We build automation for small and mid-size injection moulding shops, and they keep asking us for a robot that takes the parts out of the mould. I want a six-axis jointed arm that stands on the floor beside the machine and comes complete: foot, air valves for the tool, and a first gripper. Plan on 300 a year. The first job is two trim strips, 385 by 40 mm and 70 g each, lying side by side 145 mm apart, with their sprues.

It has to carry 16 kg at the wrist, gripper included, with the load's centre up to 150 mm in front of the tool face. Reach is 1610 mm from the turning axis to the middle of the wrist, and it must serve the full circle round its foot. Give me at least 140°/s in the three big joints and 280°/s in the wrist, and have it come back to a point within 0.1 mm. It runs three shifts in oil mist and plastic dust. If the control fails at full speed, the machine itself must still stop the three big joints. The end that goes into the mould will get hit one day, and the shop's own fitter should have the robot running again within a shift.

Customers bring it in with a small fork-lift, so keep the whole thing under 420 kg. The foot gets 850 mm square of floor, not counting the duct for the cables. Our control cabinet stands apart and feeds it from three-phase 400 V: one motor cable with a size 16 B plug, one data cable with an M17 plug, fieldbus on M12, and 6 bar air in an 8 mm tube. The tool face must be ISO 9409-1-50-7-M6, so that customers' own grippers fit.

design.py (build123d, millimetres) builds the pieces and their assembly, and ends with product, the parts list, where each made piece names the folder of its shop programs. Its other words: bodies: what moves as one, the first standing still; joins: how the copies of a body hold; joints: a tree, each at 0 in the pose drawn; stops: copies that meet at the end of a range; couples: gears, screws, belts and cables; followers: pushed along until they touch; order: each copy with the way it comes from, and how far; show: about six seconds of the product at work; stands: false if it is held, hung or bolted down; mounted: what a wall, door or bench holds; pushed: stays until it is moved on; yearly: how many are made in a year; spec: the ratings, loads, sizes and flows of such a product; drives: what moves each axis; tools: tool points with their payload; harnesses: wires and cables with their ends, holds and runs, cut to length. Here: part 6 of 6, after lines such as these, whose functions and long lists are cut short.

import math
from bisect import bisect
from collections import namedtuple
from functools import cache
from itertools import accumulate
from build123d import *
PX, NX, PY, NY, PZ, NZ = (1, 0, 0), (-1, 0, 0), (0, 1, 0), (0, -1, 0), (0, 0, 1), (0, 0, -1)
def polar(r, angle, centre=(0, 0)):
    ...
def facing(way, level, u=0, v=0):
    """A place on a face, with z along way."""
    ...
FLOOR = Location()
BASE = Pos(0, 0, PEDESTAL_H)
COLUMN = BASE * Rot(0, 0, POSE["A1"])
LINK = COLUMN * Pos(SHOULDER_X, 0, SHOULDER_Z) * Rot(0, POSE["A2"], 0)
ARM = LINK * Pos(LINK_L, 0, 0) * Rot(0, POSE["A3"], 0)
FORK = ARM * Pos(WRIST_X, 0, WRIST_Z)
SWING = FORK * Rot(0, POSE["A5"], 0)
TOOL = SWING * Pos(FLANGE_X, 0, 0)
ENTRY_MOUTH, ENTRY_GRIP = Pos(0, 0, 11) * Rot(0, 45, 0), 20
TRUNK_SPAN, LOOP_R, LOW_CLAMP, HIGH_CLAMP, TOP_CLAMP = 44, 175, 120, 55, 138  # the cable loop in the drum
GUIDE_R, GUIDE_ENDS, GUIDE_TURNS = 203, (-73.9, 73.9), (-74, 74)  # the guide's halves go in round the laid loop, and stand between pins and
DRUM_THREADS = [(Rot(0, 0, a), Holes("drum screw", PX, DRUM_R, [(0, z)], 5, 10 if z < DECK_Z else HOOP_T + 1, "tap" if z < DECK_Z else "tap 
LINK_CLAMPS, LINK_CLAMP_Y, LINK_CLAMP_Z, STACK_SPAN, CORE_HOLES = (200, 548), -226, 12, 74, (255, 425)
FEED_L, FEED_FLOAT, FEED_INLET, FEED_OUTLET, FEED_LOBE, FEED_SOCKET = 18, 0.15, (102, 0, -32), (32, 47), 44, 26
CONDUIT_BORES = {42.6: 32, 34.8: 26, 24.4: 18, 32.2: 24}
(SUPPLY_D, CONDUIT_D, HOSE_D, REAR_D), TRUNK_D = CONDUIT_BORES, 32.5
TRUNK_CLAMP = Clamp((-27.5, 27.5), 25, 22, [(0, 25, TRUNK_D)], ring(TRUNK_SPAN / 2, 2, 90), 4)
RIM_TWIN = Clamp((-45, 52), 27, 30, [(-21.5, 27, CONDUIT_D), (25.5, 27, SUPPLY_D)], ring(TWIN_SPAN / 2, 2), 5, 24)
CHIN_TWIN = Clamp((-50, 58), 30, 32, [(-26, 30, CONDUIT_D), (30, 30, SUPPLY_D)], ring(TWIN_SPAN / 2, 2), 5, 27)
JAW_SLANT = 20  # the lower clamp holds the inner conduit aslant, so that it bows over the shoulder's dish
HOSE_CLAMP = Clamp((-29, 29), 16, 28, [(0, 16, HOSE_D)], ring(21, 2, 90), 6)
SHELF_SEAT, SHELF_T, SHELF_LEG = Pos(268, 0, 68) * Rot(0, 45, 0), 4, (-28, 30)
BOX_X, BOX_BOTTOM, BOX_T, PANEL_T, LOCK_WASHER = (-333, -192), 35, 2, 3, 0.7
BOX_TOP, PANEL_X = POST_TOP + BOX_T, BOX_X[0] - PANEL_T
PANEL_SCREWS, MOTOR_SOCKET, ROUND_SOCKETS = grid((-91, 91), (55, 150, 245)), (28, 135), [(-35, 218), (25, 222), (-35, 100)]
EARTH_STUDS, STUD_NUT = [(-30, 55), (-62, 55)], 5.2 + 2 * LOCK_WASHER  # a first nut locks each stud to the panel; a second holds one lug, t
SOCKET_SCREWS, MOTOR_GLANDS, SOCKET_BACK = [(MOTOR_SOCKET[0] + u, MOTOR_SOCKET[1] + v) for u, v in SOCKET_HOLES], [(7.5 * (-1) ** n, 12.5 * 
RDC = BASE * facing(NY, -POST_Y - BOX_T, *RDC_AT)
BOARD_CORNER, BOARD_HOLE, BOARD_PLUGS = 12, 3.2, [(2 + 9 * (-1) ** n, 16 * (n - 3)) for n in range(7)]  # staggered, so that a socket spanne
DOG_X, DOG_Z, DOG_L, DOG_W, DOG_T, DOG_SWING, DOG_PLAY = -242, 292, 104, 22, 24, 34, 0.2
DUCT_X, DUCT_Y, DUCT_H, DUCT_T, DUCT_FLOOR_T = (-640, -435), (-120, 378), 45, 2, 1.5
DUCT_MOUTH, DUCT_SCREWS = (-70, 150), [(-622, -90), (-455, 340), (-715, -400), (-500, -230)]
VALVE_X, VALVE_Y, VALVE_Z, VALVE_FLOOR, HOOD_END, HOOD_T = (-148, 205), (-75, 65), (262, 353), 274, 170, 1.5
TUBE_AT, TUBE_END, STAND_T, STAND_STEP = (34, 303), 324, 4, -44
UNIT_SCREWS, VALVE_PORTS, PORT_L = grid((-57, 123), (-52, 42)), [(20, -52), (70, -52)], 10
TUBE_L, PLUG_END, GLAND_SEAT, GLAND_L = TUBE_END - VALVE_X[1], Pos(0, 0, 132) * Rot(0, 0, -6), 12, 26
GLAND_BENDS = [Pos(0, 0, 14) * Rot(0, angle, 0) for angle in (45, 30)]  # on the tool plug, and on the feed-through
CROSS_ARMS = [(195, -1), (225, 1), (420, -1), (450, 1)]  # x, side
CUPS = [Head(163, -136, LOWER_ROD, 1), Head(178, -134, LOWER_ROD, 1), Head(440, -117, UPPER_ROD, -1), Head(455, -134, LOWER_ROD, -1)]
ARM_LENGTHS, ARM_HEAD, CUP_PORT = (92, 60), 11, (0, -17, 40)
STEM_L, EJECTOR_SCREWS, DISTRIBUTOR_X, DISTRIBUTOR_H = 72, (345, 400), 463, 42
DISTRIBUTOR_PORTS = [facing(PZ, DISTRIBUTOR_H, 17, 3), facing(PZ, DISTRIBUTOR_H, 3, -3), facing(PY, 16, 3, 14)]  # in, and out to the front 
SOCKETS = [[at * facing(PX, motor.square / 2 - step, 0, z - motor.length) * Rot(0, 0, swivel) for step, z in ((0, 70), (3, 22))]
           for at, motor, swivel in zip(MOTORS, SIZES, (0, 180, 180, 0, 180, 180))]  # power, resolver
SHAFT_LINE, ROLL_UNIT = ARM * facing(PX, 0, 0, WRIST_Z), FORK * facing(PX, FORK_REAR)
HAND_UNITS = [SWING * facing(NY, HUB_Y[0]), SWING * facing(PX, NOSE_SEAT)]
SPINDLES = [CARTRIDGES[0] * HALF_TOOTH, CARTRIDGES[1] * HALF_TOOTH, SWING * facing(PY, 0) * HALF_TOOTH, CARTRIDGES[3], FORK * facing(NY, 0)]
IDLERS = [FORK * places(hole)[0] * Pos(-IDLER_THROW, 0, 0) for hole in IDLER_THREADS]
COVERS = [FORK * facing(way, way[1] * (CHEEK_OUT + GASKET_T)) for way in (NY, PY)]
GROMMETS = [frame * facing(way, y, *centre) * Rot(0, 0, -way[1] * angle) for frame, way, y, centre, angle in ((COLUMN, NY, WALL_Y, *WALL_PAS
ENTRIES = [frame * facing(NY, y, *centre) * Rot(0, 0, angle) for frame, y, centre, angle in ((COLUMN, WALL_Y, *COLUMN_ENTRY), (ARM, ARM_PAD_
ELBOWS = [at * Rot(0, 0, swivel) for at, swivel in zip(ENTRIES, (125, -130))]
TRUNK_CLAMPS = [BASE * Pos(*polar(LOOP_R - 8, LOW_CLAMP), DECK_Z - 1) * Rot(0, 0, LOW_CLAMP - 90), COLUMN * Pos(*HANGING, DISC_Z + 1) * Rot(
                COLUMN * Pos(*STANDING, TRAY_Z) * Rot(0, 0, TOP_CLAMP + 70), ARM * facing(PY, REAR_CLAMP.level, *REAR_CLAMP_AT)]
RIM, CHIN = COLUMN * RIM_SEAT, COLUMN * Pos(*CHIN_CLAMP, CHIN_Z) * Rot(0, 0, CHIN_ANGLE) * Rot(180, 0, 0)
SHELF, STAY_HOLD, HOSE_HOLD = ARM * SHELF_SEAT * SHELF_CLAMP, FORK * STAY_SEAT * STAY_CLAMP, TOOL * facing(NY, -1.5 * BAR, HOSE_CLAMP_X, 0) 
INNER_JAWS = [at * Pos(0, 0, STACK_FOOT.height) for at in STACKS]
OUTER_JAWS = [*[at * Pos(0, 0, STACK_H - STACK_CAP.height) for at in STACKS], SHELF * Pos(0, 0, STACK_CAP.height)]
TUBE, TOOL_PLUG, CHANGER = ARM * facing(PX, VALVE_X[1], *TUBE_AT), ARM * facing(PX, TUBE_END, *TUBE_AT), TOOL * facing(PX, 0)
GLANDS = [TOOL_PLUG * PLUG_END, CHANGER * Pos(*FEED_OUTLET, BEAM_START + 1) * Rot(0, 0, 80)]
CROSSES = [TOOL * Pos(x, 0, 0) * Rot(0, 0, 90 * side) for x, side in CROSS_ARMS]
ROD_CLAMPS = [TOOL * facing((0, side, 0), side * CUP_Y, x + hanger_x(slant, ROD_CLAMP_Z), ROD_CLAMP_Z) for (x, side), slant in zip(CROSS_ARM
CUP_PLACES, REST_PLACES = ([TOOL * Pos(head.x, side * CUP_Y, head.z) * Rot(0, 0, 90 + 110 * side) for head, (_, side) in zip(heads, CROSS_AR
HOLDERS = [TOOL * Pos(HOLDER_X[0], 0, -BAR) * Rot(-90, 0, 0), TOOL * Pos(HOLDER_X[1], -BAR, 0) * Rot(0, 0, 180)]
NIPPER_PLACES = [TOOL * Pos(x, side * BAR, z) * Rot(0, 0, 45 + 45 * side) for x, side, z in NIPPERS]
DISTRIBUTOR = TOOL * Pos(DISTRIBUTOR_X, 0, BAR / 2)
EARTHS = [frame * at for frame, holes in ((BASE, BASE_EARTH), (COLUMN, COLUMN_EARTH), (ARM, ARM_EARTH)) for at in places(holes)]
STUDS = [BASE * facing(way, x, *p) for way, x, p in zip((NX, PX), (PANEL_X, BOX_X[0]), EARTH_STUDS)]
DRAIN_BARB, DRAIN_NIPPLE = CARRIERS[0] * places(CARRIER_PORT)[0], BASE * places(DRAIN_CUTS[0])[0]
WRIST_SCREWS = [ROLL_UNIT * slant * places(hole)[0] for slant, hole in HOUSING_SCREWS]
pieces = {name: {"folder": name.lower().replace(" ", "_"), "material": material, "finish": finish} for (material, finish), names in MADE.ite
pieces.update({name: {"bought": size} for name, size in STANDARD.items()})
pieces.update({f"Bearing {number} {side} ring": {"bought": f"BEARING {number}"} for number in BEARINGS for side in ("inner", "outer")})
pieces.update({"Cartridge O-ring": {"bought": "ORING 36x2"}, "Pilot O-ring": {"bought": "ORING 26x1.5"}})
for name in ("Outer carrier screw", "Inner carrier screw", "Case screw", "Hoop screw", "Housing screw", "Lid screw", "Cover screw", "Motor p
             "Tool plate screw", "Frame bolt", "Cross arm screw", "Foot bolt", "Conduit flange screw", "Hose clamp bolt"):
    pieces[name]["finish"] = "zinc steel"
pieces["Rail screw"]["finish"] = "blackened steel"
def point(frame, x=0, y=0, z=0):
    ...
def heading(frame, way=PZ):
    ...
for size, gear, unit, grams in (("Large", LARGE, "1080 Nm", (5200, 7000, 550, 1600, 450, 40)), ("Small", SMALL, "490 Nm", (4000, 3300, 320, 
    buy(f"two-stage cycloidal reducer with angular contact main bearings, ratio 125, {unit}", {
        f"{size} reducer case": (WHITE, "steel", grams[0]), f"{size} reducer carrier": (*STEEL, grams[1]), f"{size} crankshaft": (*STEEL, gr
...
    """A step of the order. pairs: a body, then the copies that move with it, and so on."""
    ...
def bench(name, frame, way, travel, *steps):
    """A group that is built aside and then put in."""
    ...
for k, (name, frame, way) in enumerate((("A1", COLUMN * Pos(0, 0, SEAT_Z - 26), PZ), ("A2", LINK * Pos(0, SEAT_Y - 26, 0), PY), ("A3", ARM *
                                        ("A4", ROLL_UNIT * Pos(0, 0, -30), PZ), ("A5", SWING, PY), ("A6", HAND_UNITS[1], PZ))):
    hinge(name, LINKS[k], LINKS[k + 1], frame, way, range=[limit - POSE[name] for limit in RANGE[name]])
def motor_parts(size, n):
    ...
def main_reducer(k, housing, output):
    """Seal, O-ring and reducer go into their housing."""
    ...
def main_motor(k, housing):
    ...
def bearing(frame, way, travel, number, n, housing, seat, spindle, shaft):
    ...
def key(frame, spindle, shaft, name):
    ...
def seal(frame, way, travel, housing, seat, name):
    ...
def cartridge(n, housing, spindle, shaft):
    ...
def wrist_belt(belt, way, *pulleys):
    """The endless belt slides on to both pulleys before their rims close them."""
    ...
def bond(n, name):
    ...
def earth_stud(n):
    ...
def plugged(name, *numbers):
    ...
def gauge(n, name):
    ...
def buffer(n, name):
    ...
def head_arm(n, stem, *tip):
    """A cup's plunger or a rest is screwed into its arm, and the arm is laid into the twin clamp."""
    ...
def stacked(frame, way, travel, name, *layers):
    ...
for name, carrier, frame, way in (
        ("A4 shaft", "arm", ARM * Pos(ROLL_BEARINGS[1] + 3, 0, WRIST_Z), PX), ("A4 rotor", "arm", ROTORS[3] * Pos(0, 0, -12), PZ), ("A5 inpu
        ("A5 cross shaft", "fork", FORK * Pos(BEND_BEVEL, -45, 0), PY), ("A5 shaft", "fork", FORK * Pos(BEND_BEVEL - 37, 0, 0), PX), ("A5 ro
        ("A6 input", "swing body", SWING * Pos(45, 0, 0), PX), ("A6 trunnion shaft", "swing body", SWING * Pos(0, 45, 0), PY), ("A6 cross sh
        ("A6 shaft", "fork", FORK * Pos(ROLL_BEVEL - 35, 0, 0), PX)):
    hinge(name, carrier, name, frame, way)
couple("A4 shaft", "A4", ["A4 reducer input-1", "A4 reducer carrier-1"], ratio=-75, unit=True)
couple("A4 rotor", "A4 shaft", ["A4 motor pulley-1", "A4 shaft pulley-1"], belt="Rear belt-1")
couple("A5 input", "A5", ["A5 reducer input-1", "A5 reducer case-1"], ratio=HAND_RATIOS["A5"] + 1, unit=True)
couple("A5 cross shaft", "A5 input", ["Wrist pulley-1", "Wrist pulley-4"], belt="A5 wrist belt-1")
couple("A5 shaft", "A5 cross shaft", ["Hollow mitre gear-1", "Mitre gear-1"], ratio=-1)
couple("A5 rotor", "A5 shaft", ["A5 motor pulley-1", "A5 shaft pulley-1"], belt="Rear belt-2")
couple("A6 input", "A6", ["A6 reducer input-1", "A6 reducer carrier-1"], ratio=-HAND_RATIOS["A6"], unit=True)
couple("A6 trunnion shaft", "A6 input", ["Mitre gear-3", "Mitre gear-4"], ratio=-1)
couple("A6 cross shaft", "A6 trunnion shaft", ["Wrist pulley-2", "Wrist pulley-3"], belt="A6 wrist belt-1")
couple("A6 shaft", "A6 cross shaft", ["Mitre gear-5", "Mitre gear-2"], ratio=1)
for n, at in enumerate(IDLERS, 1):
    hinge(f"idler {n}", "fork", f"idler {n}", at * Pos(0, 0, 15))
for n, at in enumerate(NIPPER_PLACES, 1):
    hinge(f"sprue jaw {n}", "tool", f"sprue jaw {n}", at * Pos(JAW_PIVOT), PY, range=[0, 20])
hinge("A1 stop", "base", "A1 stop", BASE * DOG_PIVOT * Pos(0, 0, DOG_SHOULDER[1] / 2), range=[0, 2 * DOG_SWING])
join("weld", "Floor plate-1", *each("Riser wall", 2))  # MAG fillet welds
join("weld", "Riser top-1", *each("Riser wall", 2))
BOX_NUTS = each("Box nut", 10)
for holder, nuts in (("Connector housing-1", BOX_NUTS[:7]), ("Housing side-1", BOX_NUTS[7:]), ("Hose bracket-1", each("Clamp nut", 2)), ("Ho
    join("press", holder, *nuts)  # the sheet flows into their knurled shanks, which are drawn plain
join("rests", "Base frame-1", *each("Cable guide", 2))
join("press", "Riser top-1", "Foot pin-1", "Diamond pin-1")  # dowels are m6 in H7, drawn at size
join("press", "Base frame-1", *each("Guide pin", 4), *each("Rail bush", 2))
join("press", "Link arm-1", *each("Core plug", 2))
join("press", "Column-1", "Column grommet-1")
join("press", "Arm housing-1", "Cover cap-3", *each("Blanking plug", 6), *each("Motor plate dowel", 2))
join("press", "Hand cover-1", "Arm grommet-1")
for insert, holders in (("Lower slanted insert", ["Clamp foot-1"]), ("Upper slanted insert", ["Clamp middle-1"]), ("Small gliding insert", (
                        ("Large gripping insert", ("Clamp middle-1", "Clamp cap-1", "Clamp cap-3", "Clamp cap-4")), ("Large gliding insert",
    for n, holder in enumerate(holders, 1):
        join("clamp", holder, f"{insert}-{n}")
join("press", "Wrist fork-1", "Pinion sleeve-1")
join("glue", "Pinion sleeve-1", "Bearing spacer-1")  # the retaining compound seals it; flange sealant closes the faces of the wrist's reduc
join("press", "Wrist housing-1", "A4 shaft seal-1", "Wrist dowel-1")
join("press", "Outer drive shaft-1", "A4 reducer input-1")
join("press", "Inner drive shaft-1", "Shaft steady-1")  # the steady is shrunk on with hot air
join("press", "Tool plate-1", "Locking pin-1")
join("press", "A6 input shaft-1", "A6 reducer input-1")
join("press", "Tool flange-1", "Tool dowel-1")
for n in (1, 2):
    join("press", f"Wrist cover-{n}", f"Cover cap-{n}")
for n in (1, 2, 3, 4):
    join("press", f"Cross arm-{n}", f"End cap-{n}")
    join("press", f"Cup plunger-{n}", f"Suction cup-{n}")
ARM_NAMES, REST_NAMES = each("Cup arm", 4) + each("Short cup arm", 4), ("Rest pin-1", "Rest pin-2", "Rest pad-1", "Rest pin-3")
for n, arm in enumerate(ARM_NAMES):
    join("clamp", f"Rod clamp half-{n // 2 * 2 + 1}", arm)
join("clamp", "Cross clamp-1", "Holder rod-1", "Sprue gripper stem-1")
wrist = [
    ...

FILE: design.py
    *stacked(FORK, NX, 560, "arm", "Wrist housing-1", each("A4 case screw", 8), "A4 shaft seal-1", "Wrist dowel-1"),
    key(SHAFT_LINE, "A4 shaft", "Outer drive shaft-1", "Flat key-1"), key(SHAFT_LINE, "A5 shaft", "Middle drive shaft-1", "Flat key-3"), key(SHAFT_LINE, "A6 shaft", "Inner drive shaft-1", "Small key-7"),
    *cartridge(0, "fork", "A5 cross shaft", "Cross shaft-1"), *cartridge(1, "fork", "A6 cross shaft", "Cross shaft-2"),
    *bench("swing body", FORK, PX, 140, put(SWING, PZ, 10, "swing body", "Swing body-1"), put(SWING, NZ, 20, "swing body", "Swing buffer-1"), put(SWING, PZ, 20, "swing body", "Swing buffer-2"),
           *cartridge(3, "swing body", "A6 input", "A6 input shaft-1"), seal(SWING, PY, 20, "swing body", "Swing body-1", "Trunnion seal-1"),
           bearing(SWING, PY, 20, "6808", 1, "swing body", "Swing body-1", "fork", "Bearing cartridge-3"),
           *[step for n, (output, spindle) in enumerate((("fork", "A5 input"), ("tool", "A6 input"))) for step in (
               put(HAND_UNITS[n], PZ, 40, "swing body", f"A{n + 5} reducer case-1", output, f"A{n + 5} reducer carrier-1", spindle, f"A{n + 5} reducer input-1"),
               put(HAND_UNITS[n], PZ, 30, "swing body", each("Hand case screw", 12, n)), put(HAND_UNITS[n], PZ, 20, output, f"Pilot O-ring-{n + 1}"))],
           *stacked(SWING, PX, 40, "tool", "Tool flange-1", each("Flange screw", 8)), *plugged("swing body", 7, 8, 9, 10)),
    *bench("A5 input", FORK, NY, 70, put(FORK, NY, 10, "fork", "Centring bush-1"), seal(FORK, PY, 20, "fork", "Centring bush-1", "Spindle seal-5"),
           bearing(FORK, NY, 20, "6000", 10, "fork", "Centring bush-1", "A5 input", "A5 input shaft-1"), put(FORK, PY, 60, "A5 input", "A5 input shaft-1"),
           *[key(SPINDLES[4], "A5 input", "A5 input shaft-1", name) for name in ("Small key-6", "Pulley key-4")]),
    put(FORK, NY, 40, "fork", each("A5 carrier screw", 8)), *cartridge(2, "fork", "A6 trunnion shaft", "Cross shaft-3"),
    *wrist_belt("A5 wrist belt-1", NY, (1, "A5 cross shaft"), (4, "A5 input")), *wrist_belt("A6 wrist belt-1", PY, (2, "A6 cross shaft"), (3, "A6 trunnion shaft")),
    *[step for n, at in enumerate(IDLERS, 1) for step in (put(at, PZ, 30, "fork", f"Idler eccentric-{n}", f"idler {n}", f"Idler roller-{n}"), put(at, PZ, 30, "fork", f"Idler screw-{n}"))],
    *[step for n, at in enumerate(COVERS) for step in stacked(at, PZ, 30, "fork", f"Cover gasket-{n + 1}", f"Wrist cover-{n + 1}", each("Cover screw", 22)[12 * n:12 * n + 12], f"Cover cap-{n + 1}")],
    put(FORK, PY, 20, "fork", each("Stay spacer", 2)), *bench("hose stay", FORK, PY, 40, *stacked(STAY_HOLD, NZ, 20, "fork", "Hose stay-1", each("Clamp nut", 2, 1))), put(FORK, PY, 20, "fork", each("Stay screw", 2)),
    *plugged("arm", 3, 4), *plugged("fork", 5, 6),
]
shaft_pulleys = [
    put(ARM, NX, 10, "A4 shaft", "A4 shaft pulley-1"), bearing(ARM, PX, 70, "6809", 1, "arm", "Arm housing-1", "A4 shaft", "A4 shaft pulley-1"), put(ARM, PX, 70, "A4 shaft", "A4 pulley spacer-1"),
    bearing(ARM, PX, 70, "6809", 2, "arm", "Arm housing-1", "A4 shaft", "A4 shaft pulley-1"),
    *bench("A5 shaft pulley", ARM, NX, 60, put(ARM, NX, 10, "A5 shaft", "A5 shaft pulley-1"), bearing(ARM, PX, 40, "6805", 1, "A4 shaft", "A4 shaft pulley-1", "A5 shaft", "A5 shaft pulley-1"),
           put(ARM, PX, 40, "A5 shaft", "A5 pulley spacer-1"), bearing(ARM, PX, 40, "6805", 2, "A4 shaft", "A4 shaft pulley-1", "A5 shaft", "A5 shaft pulley-1")),
]
motor_plate = [  # the belts hang on the motors' pulleys, and slide on to the rimless shaft pulleys as the plate goes on
    *stacked(ARM, PX, 20, "arm", "Motor plate-1", each("Nut strip", 4)),
    *[step for n, axis in ((1, "A5"), (0, "A4")) for step in (
        put(ARM, NX, 70, "arm", motor_parts("Wrist", n), f"{axis} rotor", f"Wrist motor rotor-{n + 1}"), put(ARM, NX, 180, "arm", each("Wrist motor screw", 4, n)),
        put(ARM, PX, 50, f"{axis} rotor", f"{axis} motor pulley-1"), put(ARM, PX, 50, "arm", f"Rear belt-{n + 1}"),
        *stacked(ARM, PX, 50, f"{axis} rotor", f"Motor pulley rim-{n + 1}", f"{axis} pulley screw-1"))],
]
forearm = [
    put(ARM, PZ, 10, "arm", "Arm housing-1"), *[put(ARM, way, 40, "arm", each("Blanking plug", 3, n)) for n, way in enumerate((NY, PY))],
    *main_reducer(2, "arm", "link arm"), *bench("shaft pulleys", ARM, NX, 110, *shaft_pulleys), put(ARM, NX, 30, "arm", each("Motor plate dowel", 2)),
    *bench("motor plate", ARM, NX, 70, *motor_plate), put(ARM, NX, 200, "arm", each("Motor plate screw", 7)),
    *bench("A6 motor", ARM, NX, 70, put(ARM, NX, 10, "arm", motor_parts("Wrist", 2), "A6 shaft", "Wrist motor rotor-3"), put(ARM, PX, 30, "A6 shaft", "Shaft coupling-1"),
           put(SHAFT_LINE, NX, 10, "A6 shaft", "Coupling set screw-1")),
    put(ARM, NX, 180, "arm", each("Wrist motor screw", 4, 2)), put(ARM, PZ, 30, "arm", "Cover cap-3"),
    *bench("wrist", ARM, PX, 480, *wrist), *[put(at, PZ, 70, "arm", name) for at, name in zip(WRIST_SCREWS, each("Wrist screw", 4))], *main_motor(2, "arm"),
    *buffer(3, "arm"), *buffer(4, "arm"),
    *bench("hose bracket", ARM, NY, 60, *stacked(ARM * SHELF_SEAT, NZ, 20, "arm", "Hose bracket-1", each("Clamp nut", 2))), put(ARM, NY, 110, "arm", each("Bracket screw", 2)),
    *stacked(ARM, PY, 40, "arm", "Hand gasket-1", "Hand cover-1", each("Hand cover screw", 6)),
]
valve_box = [
    *stacked(ARM, PZ, 90, "arm", "Valve plate-1", ["Valve rear wall-1", "Valve front wall-1"]), put(ARM, NZ, 30, "arm", each("Wall screw", 4)),
    *stacked(ARM, PX, 150, "arm", "Socket tube-1", each("Tube screw", 4), ["Tool socket-1", "Tool plug-1", "Tool plug gland-1"]),
]
gripper = [
    *stacked(TOOL, PX, 30, "tool", "Tool plate-1", "Locking pin-1", "Gripper beam-1"), put(TOOL, NX, 30, "tool", "Beam screw-1"),
    put(TOOL, PZ, 80, "tool", "Corner bracket-1"), put(TOOL, NZ, 80, "tool", "Corner bracket-2"), put(TOOL, PX, 50, "tool", each("Corner screw", 2)),
    put(TOOL, PZ, 90, "tool", "Corner bolt-1"), put(TOOL, NZ, 80, "tool", "Corner nut-1"),
    *[step for n, (at, hanger) in enumerate(zip(CROSSES, [*each("Rear hanger", 2), *each("Front hanger", 2)])) for step in (
        *stacked(at, PX, 30, "tool", f"Cross arm-{n + 1}", f"End cap-{n + 1}"), *stacked(at, NX, 130, "tool", f"Cross arm washer-{n + 1}", f"Cross arm screw-{n + 1}"),
        put(TOOL, NZ, 40, "tool", hanger), *stacked(TOOL, PZ, 50, "tool", each("Frame washer", 2, n), each("Frame bolt", 2, n)))],
    put(TOOL, PZ, 30, "tool", ["Vacuum ejector-1", "Air distributor-1"]), *stacked(TOOL, NZ, 130, "tool", each("Frame washer", 3, 4), each("Frame bolt", 3, 4)),
    *[step for n, at in enumerate(HOLDERS) for step in (put(at, PY, 30, "tool", f"Nipper holder-{n + 1}"), *stacked(at, NY, 50, "tool", each("Frame washer", 2, n + 4), each("Frame bolt", 2, n + 4)))],
    *stacked(TOOL, NY, 130, "tool", "Gripper brace-1", *each("Hose clamp half", 2), each("Clamp washer", 2), each("Hose clamp bolt", 2)),
    *stacked(TOOL, PY, 70, "tool", each("Frame washer", 21)[19:], each("Frame nut", 2, 2), "Holder rod-1", "Cross clamp-1"),
    *[step for n, at in enumerate(HOLDERS, 1) for step in (
        put(TOOL, NZ, 120, "tool", [f"Sprue gripper {part}-{n}" for part in ("body", "stem", "head")], f"sprue jaw {n}", f"Sprue gripper jaw-{n}"), put(at, PY, 20, "tool", f"Holder set screw-{n}"))],
    *[step for n, at in enumerate(ROD_CLAMPS) for step in (
        put(at, PZ, 40, "tool", f"Rod clamp half-{2 * n + 2}"), *head_arm(2 * n, f"Cup plunger-{n + 1}", f"Suction cup-{n + 1}"), *head_arm(2 * n + 1, REST_NAMES[n]),
        *stacked(at, PZ, 80, "tool", f"Rod clamp half-{2 * n + 1}", f"Rod clamp screw-{n + 1}"), *stacked(at, NZ, 14, "tool", f"Frame washer-{n + 16}", f"Frame nut-{n + 1}"))],
]
base = [
    *stacked(BASE, PZ, 20, "base", "Base frame-1", each("Guide pin", 4)), put(DRAIN_NIPPLE, PZ, 80, "base", "Drain nipple-1"), *plugged("base", 1),
    put(BASE, PZ, 120, "base", each("Rail bush", 2)),
    *stacked(BASE, PZ, 120, "base", "Stop rail-1", each("Rail screw", 2)), put(BASE, PX, 30, "A1 stop", "Stop dog-1"), put(BASE, PX, 40, "base", "Dog screw-1"),
    *bench("connector housing", BASE, NX, 160, put(BASE, PZ, 10, "base", "Connector housing-1"), put(BASE, PY, 20, "base", BOX_NUTS[:4]), put(BASE, PX, 20, "base", BOX_NUTS[4:7]),
           *stacked(BASE, PZ, 100, "base", each("Roof post", 2), "Box roof-1", each("Roof screw", 2)), put(BASE, NZ, 250, "base", each("Roof nut", 2)),
           *bench("board box", RDC, PZ, 60, *stacked(RDC, NZ, 20, "base", "Board box-1", each("Box gland", 7))), *stacked(RDC, PZ, 60, "base", each("Board box screw", 4), each("Board post", 4))),
    put(BASE, NY, 60, "base", each("Housing screw", 3)), *bench("housing side", BASE, PY, 60, *stacked(BASE, PX, 20, "base", "Housing side-1", BOX_NUTS[7:])),
    put(BASE, PY, 60, "base", each("Housing screw", 3, 1)),
]
TRUNK_BODIES, GROMMET_NAMES = ("base", "column", "column", "arm"), ("Column grommet-1", "Arm grommet-1")
order = [
    *stacked(FLOOR, PZ, 120, "base", "Floor plate-1", *each("Riser wall", 2), "Riser top-1", each("Anchor rod", 4), each("Anchor washer", 4), each("Anchor nut", 4), ["Foot pin-1", "Diamond pin-1"],
             "Duct floor-1", each("Duct anchor", 4)),
    *bench("base and column", FLOOR, PZ, 60, put(COLUMN, PZ, 10, "column", "Column-1"), *main_reducer(0, "column", "base"), *stacked(COLUMN, NZ, 100, "column", "Stop lug-1", each("Lug screw", 3)),
           *stacked(BASE, NZ, 100, "base", "Drain fitting-1", "Drum hoop-1"), *bench("base", BASE, NZ, 120, *base),
           *stacked(BASE, NZ, 350, "base", each("Outer carrier washer", 15), each("Outer carrier screw", 15), each("Inner carrier screw", 6))),
    *[put(FLOOR, PZ, 0, "base", each(piece, 2, n), path=[[0, 0, 60], [*polar(200, 120 * n), 0]]) for n in range(3) for piece in ("Foot washer", "Foot bolt")],
    *main_motor(0, "column"), *main_reducer(1, "column", "link arm"), *main_motor(1, "column"),
    *buffer(1, "column"), *buffer(2, "column"), *gauge(1, "column"), *plugged("link arm", 2),
    *bench("link arm", LINK, NY, 100, *stacked(LINK, PY, 30, "link arm", "Link arm-1", each("Core plug", 2)), *gauge(2, "link arm"), *gauge(3, "link arm")),
    *stacked(LINK, NY, 90, "link arm", each("Outer carrier washer", 15, 1), each("Inner carrier washer", 6), each("Outer carrier screw", 15, 1), each("Inner carrier screw", 6, 1)),
    *bench("forearm", ARM, PY, 100, *forearm), *stacked(LINK, NY, 90, "link arm", each("Outer carrier washer", 42)[30:], each("Outer carrier screw", 42)[30:]),
    *stacked(ARM, PZ, 100, "arm", each("Valve stand", 2), each("Stand screw", 4)), *bench("valve box", ARM, PZ, 40, *valve_box), put(ARM, PZ, 110, "arm", each("Valve plate screw", 4)),
    put(ARM, NZ, 15, "arm", each("Valve plate nut", 4)),

    *stacked(ARM, PZ, 100, "arm", ["Bus module-1", "Valve terminal-1"], each("Valve screw", 4)),
    # The cable set is fed from the base toward the wrist, one plug at a time through each wall, and laid into the open clamps, with drum and board box still open.
    *[put(at, PZ, 80, name, f"Trunk clamp half-{2 * n + 1}") for n, (at, name) in enumerate(zip(TRUNK_CLAMPS, TRUNK_BODIES))],
    put(RIM, PZ, 80, "column", "Rim clamp half-1"), put(CHIN, PZ, 90, "column", "Shoulder clamp half-1"), put(LINK, NY, 130, "link arm", each("Clamp foot", 2)),
    put(LINK, NY, 130, "link arm", ["Lower slanted insert-1", "Small gliding insert-1"]), *stacked(SHELF, PZ, 90, "arm", each("Shelf spacer", 2), "Clamp cap-3", "Large gripping insert-3"),
    *[step for n, (at, name) in enumerate(zip(TRUNK_CLAMPS, TRUNK_BODIES)) for step in stacked(at, PZ, 80, name, f"Trunk clamp half-{2 * n + 2}", each("Trunk clamp screw", 2, n))],
    *stacked(RIM, PZ, 80, "column", "Rim clamp half-2", each("Rim clamp screw", 2)), *stacked(CHIN, PZ, 90, "column", "Shoulder clamp half-2", each("Shoulder clamp screw", 2)),
    *stacked(LINK, NY, 130, "link arm", ["Upper slanted insert-1", "Small gliding insert-2"], each("Clamp middle", 2), *[[f"Large gripping insert-{n}", f"Large gliding insert-{n}"] for n in (1, 2)],
             each("Clamp cap", 2), each("Clamp washer", 10)[6:], each("Stack screw", 4)),
    *stacked(SHELF, PZ, 90, "arm", "Large gripping insert-4", "Clamp cap-4", each("Clamp washer", 2, 2), each("Shelf screw", 2)),
    *[step for n, (name, aside) in enumerate((("column", 0), ("arm", -60))) for step in (
        put(GROMMETS[n], PZ, 30, name, GROMMET_NAMES[n]),
        *[put(ENTRIES[n], PZ, 0, name, names, path=[heading(ENTRIES[n], move) for move in ((0, 0, 12), (aside, 0, 20))])
          for names in (f"Conduit flange-{n + 1}", each("Conduit flange screw", 2, n), f"Conduit elbow-{n + 1}")])],
    *[step for n, name in enumerate(("base", "base", "column", "column", "arm")) for step in bond(n, name)],
    *stacked(RDC, PZ, 60, "base", "Resolver board-1", each("Board screw", 4), "Lid gasket-1", "Board lid-1", each("Lid screw", 4)),
    *bench("connector panel", BASE, NX, 90, *stacked(BASE, PX, 40, "base", "Connector panel-1", ["Motor cable socket-1", "Fieldbus socket-1"]),
           *stacked(BASE, NX, 60, "base", each("Socket screw", 4), "Socket nut-3", ["Data socket-1", "Air bulkhead-1"]),
           put(BASE, PX, 30, "base", each("Socket nut", 2)), *earth_stud(0), *earth_stud(1)),
    put(BASE, NX, 30, "base", each("Panel screw", 6)), *stacked(COLUMN, NX, 100, "column", "Cable guard-1", each("Guard screw", 2)),
    *[put(BASE * Rot(0, 0, turn), PX, 260, "base", name) for turn, name in zip(GUIDE_TURNS, each("Cable guide", 2))],
    put(BASE, NY, 260, "base", "Near drum half-1"), put(BASE, PY, 260, "base", "Far drum half-1"),
    *[put(BASE * turn, PX, 12, "base", name) for (turn, _), name in zip(DRUM_THREADS, each("Drum screw", 6) + each("Hoop screw", 6))],
    put(ARM, PZ, 100, "arm", "Valve hood-1"), put(ARM, NY, 20, "arm", each("Valve box screw", 4)), put(ARM, PY, 20, "arm", each("Valve box screw", 4, 1)),
    *bench("feed-through", TOOL, PX, 70, put(TOOL, PX, 10, "swing body", "Feed-through stator-1", "tool", "Feed-through rotor-1"), *stacked(TOOL, NX, 50, "swing body", "Torque arm-1", each("Torque arm screw", 2, 1))),
    put(TOOL, PY, 20, "swing body", each("Torque arm screw", 2)),
    *stacked(TOOL, PX, 30, "tool", "Tool dowel-1", "Master plate-1", each("Master screw", 7)),
    *bench("gripper", TOOL, PX, 40, *gripper), put(TOOL, PZ, 20, "tool", "Plate knob-1"), put(TOOL, PX, 40, "tool", each("Tool plate screw", 4)), put(TOOL, PX, 30, "tool", "Feed-through plug-1"),
    *stacked(STAY_HOLD, PZ, 50, "fork", *each("Hose clamp half", 2, 1), each("Clamp washer", 2, 1), each("Stay clamp screw", 2)),
    *stacked(FLOOR, PZ, 60, "base", ["Duct cover-1", "Duct bend-1"], each("Duct screw", 4)), put(TOOL, NZ, 60, "tool", each("Moulding", 2)),
]


def route(frame, *points):
    return [point(frame, *p) for p in points]


def hold(by, frame, at, along=PX):
    return {**({"by": by} if by else {}), "at": point(frame, *at), "along": heading(frame, tuple(Vector(along).normalized()))}


def gripped(by, frame, clamp, bore=0):
    return hold(by, frame, (0, *clamp.bores[bore][:2]))


def in_gland(n):
    """The cable slides in its gland until the board is screwed down."""
    return {**hold(f"Box gland-{n}", RDC, (*BOARD_PLUGS[n - 1], -11), PZ), "after": "Board screw-1"}


def terminal(copy, by, frame, at, out=PZ, **words):
    return {**({"on": copy} if copy else {}), "by": by, "at": point(frame, *at), "out": heading(frame, out), **{k: heading(frame, v) if k in ("row", "exit") else v for k, v in words.items()}}


def conduit(d, *via):
    return {"via": list(via), "cover": f"conduit {CONDUIT_BORES[d]}"}


def along_frame(start, length, points, finish):
    return [start, length, *route(TOOL, *points), finish]


def beam_tie(*at):
    return {"tie": "Gripper beam-1", **hold(None, TOOL, at)}


def distributor_port(n):
    return terminal("Air distributor-1", "fitting", DISTRIBUTOR * DISTRIBUTOR_PORTS[n], (0, 0, 0))


def in_duct(x, d):
    return route(FLOOR, *[(x, y, d / 2 + DUCT_FLOOR_T + 0.5) for y in (DUCT_MOUTH[1] + 560 + x, DUCT_Y[1] - 80)])


def duct_end(x, d):
    return terminal(None, "open", FLOOR, (x, DUCT_Y[1] + 30, d / 2 + DUCT_FLOOR_T + 0.5), NY)


def motor_end(k, resolver):
    """The plug on a motor's power or resolver socket."""
    d, socket = 23 if k < 3 else 17, motor_parts(*(("Main", k) if k < 2 else ("Elbow", 0) if k == 2 else ("Wrist", k - 3)))[resolver - 2]
    return terminal(socket, f"M{d} {8 if resolver else 6}", SOCKETS[k][resolver], *(((0, 0, d), PZ) if k == 3 else ((d + 4, 0, 0.8 * d), PX)), keyed="by its coding key and its length")


def motor_cable(k):
    amps, size, d, pair = (7.3, "4x1.5+2x0.5", 9, " 0.5 mm2") if k < 2 else (4.5, "6x0.75", 8.1, "") if k == 2 else (2.3, "4x0.75+2x0.34", 7.6, " 0.34 mm2")
    cores = (("U", "black", amps), ("V", "brown", amps), ("W", "grey", amps), ("PE", "green-yellow", 0), ("BRAKE+", "red" + pair, 0.7), ("BRAKE-", "blue" + pair, 0.7))
    return {"kind": f"{size} screened robot cable 600 V", "d": d, "from": f"module {k + 1}", "to": f"motor {k + 1}",
            "cores": [[net if net == "PE" else f"A{k + 1} {net}", str(pin), str(pin), colour, load] for pin, (net, colour, load) in enumerate(cores, 1)]}


def resolver_cable(n):
    nets = (*(f"{pair}{n}_{pole}" for pair in ("EXC", "SIN", "COS") for pole in "PN"), f"TEMP{n}", "GND")
    return {"kind": "8x0.14 screened robot cable, twisted pairs", "from": f"board {n}", "to": f"resolver {n}",
            "cores": [[net, str(pin), str(pin), colour, 0.05] for pin, (net, colour) in enumerate(zip(nets, CORE_COLOURS), 1)]}


def sensor_cable(start, finish):
    return {"kind": "3x0.25 robot cable", "d": 4.2, "from": start, "to": finish,
            "cores": [[net, str(pin), str(pin), colour, 0.05] for pin, (net, colour) in enumerate((("+24V", "brown"), ("VACUUM", "black"), ("GND", "blue")), 1)]}


def air_tube(d, start, finish):
    return {"kind": f"blue PU hose {d}x{0.75 * d:g}", "d": d, "from": start, "to": finish}


CORE_COLOURS, DATA_NETS = ("white", "brown", "green", "yellow", "grey", "pink", "blue", "red"), ("+24V", "GND", "RX_P", "RX_N", "TX_P", "TX_N")
AXES, LOOP_END, LAID_R, CLAMP_RUN = range(1, 7), -70, LOOP_R - 25, LINK_CLAMPS[1] - LINK_CLAMPS[0]
DRUM_LOOP = route(BASE, *[(*polar(LAID_R, a), 84) for a in range(90, LOOP_END, -30)], *[(*polar(LAID_R + out, LOOP_END - a), z) for out, a, z in ((0, 10, 92), (0, 40, 140), (0, 52, 228), (5, 38, 316), (18, 10, 364))],
                *[(*polar(LOOP_R, a), 370) for a in range(LOOP_END + 20, 40, 30)])

# Supply, all from the cabinet, which stands apart and fuses every rail. Its stop buttons open the drives' safe torque off and let all six brakes fall in.
#   400 V three-phase from six drives, 7.3 A (A1, A2), 4.5 A (A3), 2.3 A (A4 to A6), three times that for seconds: motor cable socket, one motor cable each.
#   24 V 4.2 A from the brake outputs: motor cable socket, two cores of each motor cable.
#   24 V 0.5 A and RS-422: data socket, J7 of the resolver board, which makes 9 V and 3.3 V; J1 to J6 and one resolver cable each reach resolvers and temperature sensors.
#   24 V 0.5 A and fieldbus: fieldbus socket, violet cable, bus module; it drives the valves and reads the vacuum switch through tool hose, feed-through and gripper hose.
#   Earth: two studs on the panel; a wire from panel to base frame, from base frame to column and from column to arm housing, each lug on a screw of its own.
#   Each motor has its own earth core. Link arm and wrist hold nothing electric. The screens end in the glands of the motor cable socket and of the board box.
#   Air, 6 bar: bulkhead, blue hose, valve terminal, tool plug, feed-through; one line to the ejector, one through the distributor to both sprue grippers.
harnesses = [
    {"name": "Cable set", "after": "Large gripping insert-3",
     "ends": {**{f"module {n}": terminal("Motor cable socket-1", "lead", BASE * facing(NX, PANEL_X, *MOTOR_SOCKET), (*p, -SOCKET_BACK[1]), NZ) for n, p in zip(AXES, MOTOR_GLANDS[::-1])},
              **{f"board {n}": {"board": "Resolver board-1", "ref": f"J{n}", "keyed": "each lies over its own gland", "fitted_in_place": True} for n in AXES},
              **{f"{kind} {n}": motor_end(n - 1, resolver) for n in AXES for resolver, kind in enumerate(("motor", "resolver"))},
              "stud": terminal("Earth nut-4", "ring M6", STUDS[1], (0, 0, STUD_NUT), PY, row=PZ),
              **{f"earth {n}": terminal(f"Bonding screw-{n}", "ring M6", at, (0, 0, LOCK_WASHER), NX, row=PZ, after=f"Bonding screw-{n}") for n, at in enumerate(EARTHS, 1)},
              "fieldbus in": terminal("Fieldbus socket-1", "lead", BASE, (PANEL_X + 14, *ROUND_SOCKETS[1]), PX), "air in": terminal("Air bulkhead-1", "fitting", BASE, (PANEL_X + 14, *ROUND_SOCKETS[2]), PX),
              "fieldbus": terminal("Bus module-1", "M12 5", ARM, (*VALVE_PORTS[0], VALVE_FLOOR - PORT_L), NZ, exit=PX), "air": terminal("Valve terminal-1", "fitting", ARM, (*VALVE_PORTS[1], VALVE_FLOOR - PORT_L), NZ)},
     "holds": {"root": hold(None, BASE, (-185, 42, 118), (1, 0.55, -0.3)), **{f"trunk {n + 1}": gripped(f"Trunk clamp half-{2 * n + 1}", at, TRUNK_CLAMP) for n, at in enumerate(TRUNK_CLAMPS)},
               "fork": hold(None, COLUMN, (-212, 68, 440), (-0.55, -0.83, 0.05)),
               **{f"{name} {n}": gripped(by, at, clamp, bore) for name, by, at, clamp, bores in (("rim", "Rim clamp half-1", RIM, RIM_TWIN, (1, 0)), ("chin", "Shoulder clamp half-1", CHIN, CHIN_TWIN, (0, 1)))
                  for n, bore in enumerate(bores, 1)},
               **{f"wall {n}": hold(by, at, (0, 0, -3), PZ) for n, by, at in zip((1, 4), GROMMET_NAMES, GROMMETS)}, **{f"gland {n}": in_gland(n) for n in AXES},
               **{f"wall {n + 1}": hold(f"Conduit elbow-{n}", at * ENTRY_MOUTH, (0, 0, ENTRY_GRIP), PZ) for n, at in enumerate(ELBOWS, 1)},
               "bay": hold(None, COLUMN, (90, 40, 520), PY), "low bay": hold(None, COLUMN, (170, 20, 458), PY),
               **{name: hold(by, at, (0, 0, 0)) for name, by, at in (("foot 1", "Lower slanted insert-1", INNER_JAWS[0] * Rot(0, 0, JAW_SLANT)),
                                                                    ("cap 1", "Large gripping insert-1", OUTER_JAWS[0]), ("shelf", "Large gripping insert-3", OUTER_JAWS[2]))}},
     "runs": [*[[f"module {n}", length, "root"] for n, length in zip(AXES, (118, 115, 120, 120, 122, 130))], *[[f"board {n}", 37, f"gland {n}", length, "root"] for n, length in zip(AXES, (185, 197, 197, 207, 200, 217))],
              ["fieldbus in", 190, "root"], ["air in", 170, "root"], ["stud", 215, "root"], ["earth 1", 90, "root"], ["earth 2", 78, "root"], ["low bay", 130, "earth 3"], ["bay", 170, "earth 4"], ["trunk 4", 110, "earth 5"],
              {"via": ["root", 156, "trunk 1", 1270, *DRUM_LOOP, "trunk 2", 278, *route(COLUMN, (*polar(190, 98), 405)), "trunk 3", 94, "fork"], "cover": "braid"},
              conduit(SUPPLY_D, "fork", 340, *route(COLUMN, (-224, -20, 440), (-200, -100, 440), (-135, -142, 439)), "rim 1", 247, "wall 1", 146, "bay"),
              conduit(CONDUIT_D, "bay", 410, *route(COLUMN, (125, 125, 505), (210, 160, 500), (300, 110, 485)), "chin 1", 645, *route(COLUMN, (300, -110, 478), (280, -220, 520), (280, -268, 605), (248, -268, 695)), "foot 1",
                      CLAMP_RUN + 585, point(INNER_JAWS[1]), *route(ARM, (33, -280, -86), (81, -336, -12), (177, -345, 25), (259, -282, 28), (270, -178, 25)), "wall 3"),
              {"via": ["wall 3", 188, *route(ARM, (216, -60, 61)), "wall 4"], "cover": "braid"},
              conduit(CONDUIT_D, "fork", 402, *route(COLUMN, (-254, -30, 462), (-225, -135, 456), (-150, -186, 444)), "rim 2", 345, *route(COLUMN, (20, -232, 432), (100, -228, 428), (155, -180, 442)), "wall 2"),
              {"via": ["wall 2", 168, "low bay"], "cover": "braid"},
              conduit(SUPPLY_D, "low bay", 470, *route(COLUMN, (175, 90, 452), (215, 165, 452), (300, 175, 462), (368, 100, 478)), "chin 2",
                      690, *route(COLUMN, (320, -150, 460), (275, -258, 491), (243, -318, 570), (205, -325, 673)), "cap 1",
                      CLAMP_RUN + 765, point(OUTER_JAWS[1]), *route(ARM, (52, -385, -10), (134, -450, 60), (257, -442, 78), (340, -350, 62), (338, -226, 58)), "shelf"),
              ["shelf", 350, *route(ARM, (250, -100, 142), (190, -80, 205), (90, -74, 230)), "fieldbus"], ["shelf", 330, *route(ARM, (250, -96, 136), (180, -72, 198), (100, -54, 212)), "air"],
              ["bay", 390, *route(COLUMN, (50, 170, 565), (-50, 185, 620)), "motor 1"], ["low bay", 505, *route(COLUMN, (130, 120, 510), (50, 170, 613), (-50, 185, 668)), "resolver 1"],
              ["bay", 230, *route(COLUMN, (100, 130, 570)), "motor 2"], ["low bay", 315, *route(COLUMN, (130, 110, 490), (100, 178, 570)), "resolver 2"],
              ["wall 4", 160, "motor 3"], ["wall 4", 180, "resolver 3"], conduit(REAR_D, "wall 4", 460, *route(ARM, (190, 180, 85), (90, 212, 115), (-30, 185, 110)), "trunk 4"),
              *[["trunk 4", length + more, *route(ARM, ((x - 170) / 2, y, z)), f"{kind} {n}"] for n, y, z, length in ((4, 175, 30, 180), (5, 235, 115, 215), (6, 165, 150, 220))
                for kind, x, more in (("motor", -230, 0), ("resolver", -278, 30))]],
     "wires": [["PE", f"{a}.1", f"{b}.1", "4 mm2 green-yellow flex"] for a, b in (("stud", "earth 1"), ("earth 2", "earth 3"), ("earth 4", "earth 5"))],
     "cables": [*map(motor_cable, range(6)), *map(resolver_cable, AXES), {"kind": "violet DeviceNet robot cable", "d": 7, "from": "fieldbus in", "to": "fieldbus", "amps": 0.5}, air_tube(8, "air in", "air")]},
    {"name": "Data lead", "after": "Large gripping insert-3",
     "ends": {"socket": terminal("Data socket-1", "lead", BASE, (PANEL_X + 14, *ROUND_SOCKETS[0]), PX), "board": {"board": "Resolver board-1", "ref": "J7", "fitted_in_place": True}},
     "holds": {"gland": in_gland(7)}, "runs": [["socket", 83, "gland", 37, "board"]],
     "cables": [{"kind": "8x0.14 screened cable, twisted pairs", "from": "socket", "to": "board",
                 "cores": [[net, str(pin), str(pin), colour, 0.5 if pin < 3 else 0.05] for pin, (net, colour) in enumerate(zip(DATA_NETS, CORE_COLOURS), 1)]}]},
    {"name": "A1 drain", "after": "Inner carrier screw-1",
     "ends": {"reducer": terminal("Drain fitting-1", "fitting", DRAIN_BARB, (0, 0, 24)), "foot": terminal("Drain nipple-1", "fitting", DRAIN_NIPPLE, (0, 0, -66), NZ)},
     "runs": [["reducer", 420, *route(BASE, (0, 10, 120), (0, 70, 32)), "foot"]], "cables": [{"kind": "oil-proof PU hose 8x6", "d": 8, "from": "reducer", "to": "foot"}]},
    {"name": "Valve box", "after": "Valve screw-1",
     "ends": {**{f"valve {n}": terminal("Valve terminal-1", "fitting", ARM, (116, TUBE_AT[0] + 10 * n - 15, TUBE_AT[1] - 6), PX) for n in (1, 2)}, "input": terminal("Valve terminal-1", "spring", ARM, (116, TUBE_AT[0], TUBE_AT[1] + 6), PX),
              **{f"pin {n}": terminal("Tool socket-1", "fitting" if n < 3 else "screw", TOOL_PLUG, (*polar(5, 120 * n + 90), 38), NZ) for n in (1, 2, 3)}},
     "holds": {"rear": hold(None, TUBE, (0, 0, -40), PZ), "front": hold(None, TOOL_PLUG, (0, 0, 0), PZ)},
     "runs": [*[[f"valve {n}", 52, "rear"] for n in (1, 2)], ["input", 49, "rear"], {"via": ["rear", 162, "front"], "cover": "spiral"}, *[["front", 39, f"pin {n}"] for n in (1, 2, 3)]],
     "cables": [*[air_tube(4, f"valve {n}", f"pin {n}") for n in (1, 2)], sensor_cable("input", "pin 3")]},
    # Each wrist axis has its own crossing. The conduit bows out behind the fork, and winds once round the wrist at either end of A4; its lines go on in a loop round A5; the feed-through takes A6.
    {"name": "Tool hose", "after": "Hose clamp half-3",
     "ends": {"plug": terminal("Tool socket-1", "heavy-duty 6", GLANDS[0] * GLAND_BENDS[0], (0, 0, GLAND_SEAT), drawn="Tool plug gland-1"), "inlet": terminal("Feed-through stator-1", "lead", CHANGER, FEED_INLET, NZ)},
     "holds": {"stay": gripped("Hose clamp half-3", STAY_HOLD, HOSE_CLAMP)},
     "runs": [conduit(HOSE_D, "plug", 780, *route(ARM, (555, 145, 308), (612, 243, 310), (690, 325, 280), (760, 335, 195), (772, 256, 128)), "stay"),
              {"via": ["stay", 330, *route(FORK, (-10, 108, 85), (-50, 103, 45), (-25, 103, -2), (50, 103, -18)), "inlet"], "cover": "spiral"}],
     "cables": [air_tube(4, "plug", "inlet"), air_tube(4, "plug", "inlet"), sensor_cable("plug", "inlet")]},
    {"name": "Gripper hose",
     "ends": {"plug": terminal("Feed-through rotor-1", "heavy-duty 6", GLANDS[1] * GLAND_BENDS[1], (0, 0, GLAND_SEAT), drawn="Feed-through plug-1"),
              "ejector": terminal("Vacuum ejector-1", "fitting", TOOL, (332, -5, 22), NX), "switch": terminal("Vacuum ejector-1", "M8 3", TOOL, (332, 4, 36), NX), "distributor": distributor_port(0)},
     "holds": {"clamp": gripped("Hose clamp half-1", HOSE_HOLD, HOSE_CLAMP),
               "brace": {**beam_tie(162, -24, -19.5), "tie": "Gripper brace-1"}, **{f"beam {n}": beam_tie(*at) for n, at in enumerate(((266, -20, -2), (322, -18, 0), (385, -18, 10)), 1)}},
     "runs": [conduit(HOSE_D, "plug", 225, *route(TOOL, (90, 25, 88), (104, -30, 84)), "clamp"),
              along_frame("clamp", 220, [(92, -61, -36), (70, -56, -66), (68, -30, -66), (105, -24, -42)], "brace"), along_frame("brace", 110, [(215, -21, -21)], "beam 1"),
              ["beam 1", 85, "ejector"], ["beam 1", 79, "switch"], {"via": ["beam 1", 57, "beam 2"], "cover": "sleeve"}, {"via": ["beam 2", 65, "beam 3"], "cover": "sleeve"},
              along_frame("beam 3", 305, [(410, -18, 20), (490, -12, 20), (526, -8, 36), (542, 0, 72), (522, 3, 98), (490, 3, 90)], "distributor")],
     "cables": [air_tube(4, "plug", "ejector"), air_tube(4, "plug", "distributor"), sensor_cable("plug", "switch")]},
    *[{"name": f"Sprue tube {n}", "ends": {"distributor": distributor_port(3 - n), "stem": terminal(f"Sprue gripper stem-{n}", "fitting", NIPPER_PLACES[n - 1], (0, 0, STEM_L))},
       "holds": holds, "runs": runs, "cables": [air_tube(4, "distributor", "stem")]}
      for n, holds, runs in ((1, {f"beam {k}": beam_tie(*at) for k, at in enumerate(((378, 18, 12), (285, 11, 18), (174, 11, 18)))},
                              [along_frame("distributor", 115, [(455, 38, 28), (425, 30, 26)], "beam 0"), along_frame("beam 0", 95, [], "beam 1"), along_frame("beam 1", 112, [], "beam 2"),
                               along_frame("beam 2", 95, [(128, 24, 20)], "stem")]),
                             (2, {}, [along_frame("distributor", 110, [(468, -8, 88), (484, -20, 92), (495, -29, 72)], "stem")]))],
    *[{"name": f"Vacuum tube {n + 1}",
       "ends": {"ejector": terminal("Vacuum ejector-1", "fitting", TOOL, (340 + n // 2 * 12, 12 * side, 38), (0, side, 0)), "cup": terminal(f"Cup plunger-{n + 1}", "fitting", at, CUP_PORT)},
       "holds": {"tie": beam_tie(274 + 24 * n, 18 * side, 10) if n < 2 else {"tie": f"Cross arm-{n + 1}", **hold(None, TOOL, (x + 18, 70 * side, 6), (0, side, 0))}},
       "runs": [along_frame("ejector", (90, 69, 145, 175)[n], [(332, 30 * side, 32)] if n < 2 else [(366, 36 * side, 36), (x - 6, 30 * side, 29), (x + 16, 44 * side, 20)], "tie"),
                along_frame("tie", (205, 210, 100, 120)[n], [(x + 42, 32 * side, 0), (x + 14, 68 * side, -21), (cup.x - 2, 90 * side, -42)] if n < 2 else [(x + 18, 88 * side, -6), (cup.x, 90 * side, -40)], "cup")],
       "cables": [air_tube(4, "ejector", "cup")]} for n, (at, cup, (x, side)) in enumerate(zip(CUP_PLACES, CUPS, CROSS_ARMS))],
    *[{"name": name, "after": "Stay clamp screw-1", "ends": {"robot": start, "cabinet": duct_end(x, d)}, "runs": [["robot", length, *route(FLOOR, *points), *in_duct(x, d), "cabinet"]],
       "cables": [{"kind": kind, "d": d, "from": "robot", "to": "cabinet"}]}
      for name, kind, d, x, length, start, points in (
          ("Motor cable", "motor cable 25x1.5 with brake pairs, screened", 18, -500, 545, terminal("Motor cable socket-1", "heavy-duty 40", BASE, (PANEL_X - 27, *MOTOR_SOCKET), NX, row=PY, exit=NZ, amps=16),
           [(-405, 45, 100), (-455, 110, 22)]),
          ("Data cable", "grey screened data cable", 7, -555, 805, terminal("Data socket-1", "M17 8", BASE, (PANEL_X - 16, *ROUND_SOCKETS[0]), NX, exit=NZ), [(-385, -55, 210), (-390, -40, 70), (-470, -15, 8)]),
          ("Fieldbus cable", "violet DeviceNet cable", 7, -605, 900, terminal("Fieldbus socket-1", "M12 5", BASE, (PANEL_X - 16, *ROUND_SOCKETS[1]), NX),
           [(-460, 5, 290), (-470, -10, 180), (-440, -40, 104), (-425, -55, 50), (-490, -52, 8)]),
          ("Air supply", "blue PU hose 8x6", 8, -580, 770, terminal("Air bulkhead-1", "fitting", BASE, (PANEL_X - 16, *ROUND_SOCKETS[2]), NX), [(-440, -30, 195), (-455, -28, 140), (-420, -38, 55), (-480, -35, 8)]))],
    {"name": "Earth", "after": "Stay clamp screw-1", "ends": {"stud": terminal("Earth nut-2", "ring M6", BASE, (PANEL_X - STUD_NUT, *EARTH_STUDS[0]), NZ, row=NX), "cabinet": duct_end(-530, 6)},
     "runs": [["stud", 640, *route(FLOOR, (-355, -20, 70), (-440, 20, 14)), *in_duct(-530, 6), "cabinet"]], "wires": [["PE", "stud.1", "cabinet.1", "10 mm2 green-yellow"]]},
]

product = {
    "name": "Six-axis demoulding robot, 16 kg",
    "yearly": 300,
    "pieces": pieces, "bodies": bodies, "joins": joins, "joints": joints, "couples": couples, "order": order, "harnesses": harnesses,
    "followers": [{"joint": "A1 stop", "between": ["Stop dog-1", "Stop lug-1"], "pushed": True}],
    "stops": [{"joint": "A1 stop", "at": angle, "between": ["Stop dog-1", "Stop rail-1"]} for angle in (0, 2 * DOG_SWING)],
    "drives": [  # the motor's torque at standstill x ratio x 0.8, or the reducer's rating where that is less; the cabinet limits the current to it
        {"joint": "A1", "by": ["Main motor stator-1", "Main motor rotor-1"], "rated": 1080, "peak": 2700, "speed": 156, "brake": True},
        {"joint": "A2", "by": ["Main motor stator-2", "Main motor rotor-2"], "rated": 1080, "peak": 2700, "speed": 156, "brake": True},
        {"joint": "A3", "by": ["Elbow motor stator-1", "Elbow motor rotor-1"], "rated": 490, "peak": 1225, "speed": 156, "brake": True},
        {"joint": "A4", "by": ["Wrist motor stator-1", "Wrist motor rotor-1"], "rated": 96, "peak": 200, "speed": 330, "brake": True},  # the peak is capped for the rear belt
        {"joint": "A5", "by": ["Wrist motor stator-2", "Wrist motor rotor-2"], "rated": 78, "peak": 156, "speed": 330, "brake": True, "with": "A4"},
        {"joint": "A6", "by": ["Wrist motor stator-3", "Wrist motor rotor-3"], "rated": 52, "peak": 156, "speed": 615, "brake": True, "with": "A4"},  # and with A5, degree for degree
        *[{"joint": f"sprue jaw {n}", "by": [f"Sprue gripper body-{n}", f"Sprue gripper jaw-{n}"], "rated": 0.5, "peak": 0.6, "speed": 400} for n in (1, 2)]],
    "tools": [{"on": "Tool flange-1", "at": point(TOOL), "payload_kg": 16}],
    "show": [{"move": {"A1": 35, "A2": 55, "A3": -25, "A5": -30, "sprue jaw 1": 20, "sprue jaw 2": 20}, "seconds": 1.3},
             {"move": {"sprue jaw 1": 0, "sprue jaw 2": 0}, "seconds": 0.3},
             {"move": {"A2": 15, "A3": -20, "A5": 5, "A6": 90}, "seconds": 1},
             {"move": {"A1": -150, "A4": 90, "A5": 30, "A6": -90}, "seconds": 1.6},
             {"move": {"A2": 70, "A3": -15, "A4": 0, "A5": -55, "A6": 0, "sprue jaw 1": 20, "sprue jaw 2": 20}, "seconds": 1.1},
             {"move": {"A1": 0, "A2": 0, "A3": 0, "A5": 0, "sprue jaw 1": 0, "sprue jaw 2": 0}, "seconds": 1.5}],
    "stands": False, "mounted": ["Floor plate-1", *each("Anchor rod", 4), "Duct floor-1", *each("Duct anchor", 4)],
    "spec": {"grams": 235000 + 128000 + 12000, "volts": 400},  # the bare robot; pedestal and duct, valve box and gripper are estimated
}
